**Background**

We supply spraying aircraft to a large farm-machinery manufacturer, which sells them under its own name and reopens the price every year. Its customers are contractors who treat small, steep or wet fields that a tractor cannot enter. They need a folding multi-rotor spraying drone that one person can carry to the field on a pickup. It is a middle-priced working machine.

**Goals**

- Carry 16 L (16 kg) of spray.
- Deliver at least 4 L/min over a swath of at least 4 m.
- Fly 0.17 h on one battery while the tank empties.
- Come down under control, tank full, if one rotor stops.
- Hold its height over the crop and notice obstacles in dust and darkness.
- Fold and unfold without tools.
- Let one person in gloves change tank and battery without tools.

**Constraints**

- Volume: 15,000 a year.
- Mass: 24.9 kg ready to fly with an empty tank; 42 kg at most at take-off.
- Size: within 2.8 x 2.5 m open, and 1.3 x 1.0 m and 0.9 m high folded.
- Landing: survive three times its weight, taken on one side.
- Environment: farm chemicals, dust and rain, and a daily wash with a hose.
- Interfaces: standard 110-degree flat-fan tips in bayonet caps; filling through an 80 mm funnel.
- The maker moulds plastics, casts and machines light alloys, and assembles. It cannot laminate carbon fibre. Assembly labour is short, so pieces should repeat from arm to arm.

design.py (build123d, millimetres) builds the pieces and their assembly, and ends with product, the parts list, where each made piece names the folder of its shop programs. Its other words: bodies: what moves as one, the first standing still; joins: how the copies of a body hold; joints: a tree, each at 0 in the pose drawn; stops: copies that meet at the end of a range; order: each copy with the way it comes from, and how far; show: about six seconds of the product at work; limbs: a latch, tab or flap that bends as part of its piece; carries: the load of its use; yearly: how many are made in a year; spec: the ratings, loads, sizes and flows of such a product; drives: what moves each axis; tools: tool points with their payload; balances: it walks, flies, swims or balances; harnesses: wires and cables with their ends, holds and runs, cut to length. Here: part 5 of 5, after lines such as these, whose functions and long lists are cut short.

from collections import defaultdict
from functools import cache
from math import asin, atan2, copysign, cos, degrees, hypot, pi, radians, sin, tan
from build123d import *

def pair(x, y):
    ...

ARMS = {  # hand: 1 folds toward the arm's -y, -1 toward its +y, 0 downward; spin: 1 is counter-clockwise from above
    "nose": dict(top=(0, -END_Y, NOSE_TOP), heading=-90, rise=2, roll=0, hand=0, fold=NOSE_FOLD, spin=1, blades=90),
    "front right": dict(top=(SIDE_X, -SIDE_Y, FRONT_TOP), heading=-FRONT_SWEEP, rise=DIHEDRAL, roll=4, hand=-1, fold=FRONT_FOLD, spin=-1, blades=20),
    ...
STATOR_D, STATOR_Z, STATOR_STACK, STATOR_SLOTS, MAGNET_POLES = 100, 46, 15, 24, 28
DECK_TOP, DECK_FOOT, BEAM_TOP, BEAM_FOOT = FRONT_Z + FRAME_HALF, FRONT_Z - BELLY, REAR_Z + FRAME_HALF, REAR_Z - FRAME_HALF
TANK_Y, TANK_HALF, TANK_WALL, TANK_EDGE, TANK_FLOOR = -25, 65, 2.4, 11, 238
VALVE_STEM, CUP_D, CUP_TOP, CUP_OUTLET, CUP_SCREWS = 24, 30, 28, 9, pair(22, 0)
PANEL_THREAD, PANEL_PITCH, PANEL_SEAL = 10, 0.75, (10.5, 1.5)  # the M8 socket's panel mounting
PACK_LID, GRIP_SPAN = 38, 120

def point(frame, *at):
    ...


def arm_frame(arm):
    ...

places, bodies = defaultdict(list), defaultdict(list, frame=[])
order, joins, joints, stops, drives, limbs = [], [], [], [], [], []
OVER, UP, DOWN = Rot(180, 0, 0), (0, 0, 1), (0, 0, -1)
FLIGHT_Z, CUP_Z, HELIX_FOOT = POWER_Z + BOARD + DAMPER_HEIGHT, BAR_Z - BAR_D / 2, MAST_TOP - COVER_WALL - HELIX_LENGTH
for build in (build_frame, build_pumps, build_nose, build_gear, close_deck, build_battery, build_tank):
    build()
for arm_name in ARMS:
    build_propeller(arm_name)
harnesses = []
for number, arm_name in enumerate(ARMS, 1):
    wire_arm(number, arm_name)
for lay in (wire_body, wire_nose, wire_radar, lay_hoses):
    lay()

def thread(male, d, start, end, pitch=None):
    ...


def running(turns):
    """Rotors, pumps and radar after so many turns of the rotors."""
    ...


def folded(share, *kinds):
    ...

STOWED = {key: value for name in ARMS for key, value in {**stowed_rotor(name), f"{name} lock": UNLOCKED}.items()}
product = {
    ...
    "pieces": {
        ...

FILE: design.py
        "Radar socket": {"bought": "M8 4-pin rear-mount panel socket with board pins, IP67", "finish": "stainless steel", "grams": 7, "threads": [thread(True, PANEL_THREAD, (0, 0, 14), (0, 0, 6), PANEL_PITCH)]},
        "Board header": {"bought": "angled pin header 8 x 2 mm", "material": "brass C260", "finish": "#1e1f22 plastic", "grams": 1},
        "Cell": {"bought": "lithium-polymer pouch cell 3.7 V 17.5 Ah", "finish": "aluminium", "grams": 395},
        "Battery plug": {"bought": "blade power plug 60 V 150 A, board mount", "finish": "#1e1f22 plastic", "grams": 35},
        "Battery socket": {"bought": "blade power socket 60 V 150 A, with contacts that float 0.5 mm", "finish": "#1e1f22 plastic", "grams": 60},
        "Battery grip": {"bought": "nylon bow handle 120 mm, 58 mm high, M4", "material": "PA6", "finish": "#1e1f22 plastic", "grams": 44, "threads": [thread(False, 4, (x, y, 0), (x, y, 9)) for x, y in pair(GRIP_SPAN / 2, 0)]},
        "Power button": {"bought": "sealed push button switch 12 mm", "finish": "stainless steel", "grams": 6, "threads": [thread(True, 12, (0, 0, 0), (0, 0, -11))]},
        "Standoff M3x8": {"bought": "STANDOFF M3x8", "finish": "stainless steel"},
        "Clinch nut M3": {"bought": "CLINCH M3", "finish": "stainless steel"},
        "Countersunk screw M6x16": {"bought": "ISO10642 M6x16", "finish": "stainless steel"},
        "Nut M3": {"bought": "ISO4032 M3", "finish": "stainless steel"},
        "Lock nut M4": {"bought": "ISO10511 M4", "finish": "stainless steel"},
        "Lock nut M5": {"bought": "ISO7040 M5", "finish": "stainless steel"},
        "Panel nut M10": {"bought": "ISO4035 M10x0.75", "finish": "stainless steel"},
        "Thin nut M12": {"bought": "ISO4035 M12", "finish": "stainless steel"},
        "Button screw M3x30": {"bought": "ISO7380 M3x30", "finish": "stainless steel"},
        "Button screw M3x8": {"bought": "ISO7380 M3x8", "finish": "stainless steel"},
        "Button screw M4x10": {"bought": "ISO7380 M4x10", "finish": "stainless steel"},
        "Button screw M4x14": {"bought": "ISO7380 M4x14", "finish": "stainless steel"},
        "Button screw M4x16": {"bought": "ISO7380 M4x16", "finish": "stainless steel"},
        "Button screw M4x30": {"bought": "ISO7380 M4x30", "finish": "stainless steel"},
        "Button screw M4x35": {"bought": "ISO7380 M4x35", "finish": "stainless steel"},
        "Button screw M4x40": {"bought": "ISO7380 M4x40", "finish": "stainless steel"},
        "Button screw M4x45": {"bought": "ISO7380 M4x45", "finish": "stainless steel"},
        "Button screw M5x10": {"bought": "ISO7380 M5x10", "finish": "stainless steel"},
        "Button screw M6x20": {"bought": "ISO7380 M6x20", "finish": "stainless steel"},
        "Cap screw M2.5x6": {"bought": "ISO4762 M2.5x6", "finish": "stainless steel"},
        "Cap screw M4x10": {"bought": "ISO4762 M4x10", "finish": "stainless steel"},
        "Cap screw M4x50": {"bought": "ISO4762 M4x50", "finish": "stainless steel"},
        "Cap screw M4x60": {"bought": "ISO4762 M4x60", "finish": "stainless steel"},
        "Cap screw M5x70": {"bought": "ISO4762 M5x70", "finish": "stainless steel"},
        "Cap screw M5x85": {"bought": "ISO4762 M5x85", "finish": "stainless steel"},
        "Tapping screw 2.2x9.5": {"bought": "TAPPING 2.2x9.5", "finish": "stainless steel"},
        "Tapping screw 2.9x13": {"bought": "TAPPING 2.9x13", "finish": "stainless steel"},
        "Tapping screw 2.9x16": {"bought": "TAPPING 2.9x16", "finish": "stainless steel"},
        "Tapping screw 2.9x6.5": {"bought": "TAPPING 2.9x6.5", "finish": "stainless steel"},
        "Tapping screw 2.9x9.5": {"bought": "TAPPING 2.9x9.5", "finish": "stainless steel"},
        "Tapping screw 3.5x13": {"bought": "TAPPING 3.5x13", "finish": "stainless steel"},
        "Tapping screw 4.2x13": {"bought": "TAPPING 4.2x13", "finish": "stainless steel"},
    },
    "bodies": bodies,
    "joins": joins,
    "joints": joints,
    "stops": stops,
    "limbs": limbs,
    "drives": drives,
    "order": order,
    "harnesses": harnesses,
    "balances": True,
    "tools": [{"on": "Tank-1", "at": [0, TANK_Y, BEAM_TOP], "payload_kg": 16}],
    "carries": [{"on": ["Tank-1"], "newtons": 160}],
    "show": [
        {"move": running(6), "seconds": 3, "steady": True},
        {"move": {key: value + running(7).get(key, 0) for key, value in STOWED.items()}, "seconds": 1},
        {"move": folded(1, "rear"), "seconds": 1},
        {"move": folded(1, "front", "nose", "tail"), "seconds": 1.5},
    ],
    "spec": {"grams": 24900, "volts": 51.8, "watts": 4600, "run_hours": 0.17,
             "flows": [{"of": "water", "bar": 0.05, "in": (0, TANK_Y, BEAM_TOP), "out": (0, TANK_Y - 25, CUP_Z + CUP_OUTLET), "bore": 5}],  # the vented tank feeds the pumps by its head alone
             "loads": [{"in": "Tank-1", "bar": 0.05}, {"on": "Motor base-2", "newtons": 132, "way": UP, "at": point(arm_frame(ARMS["front right"]), 0, 0, STATOR_Z)}]},  # a rotor's greatest thrust
}
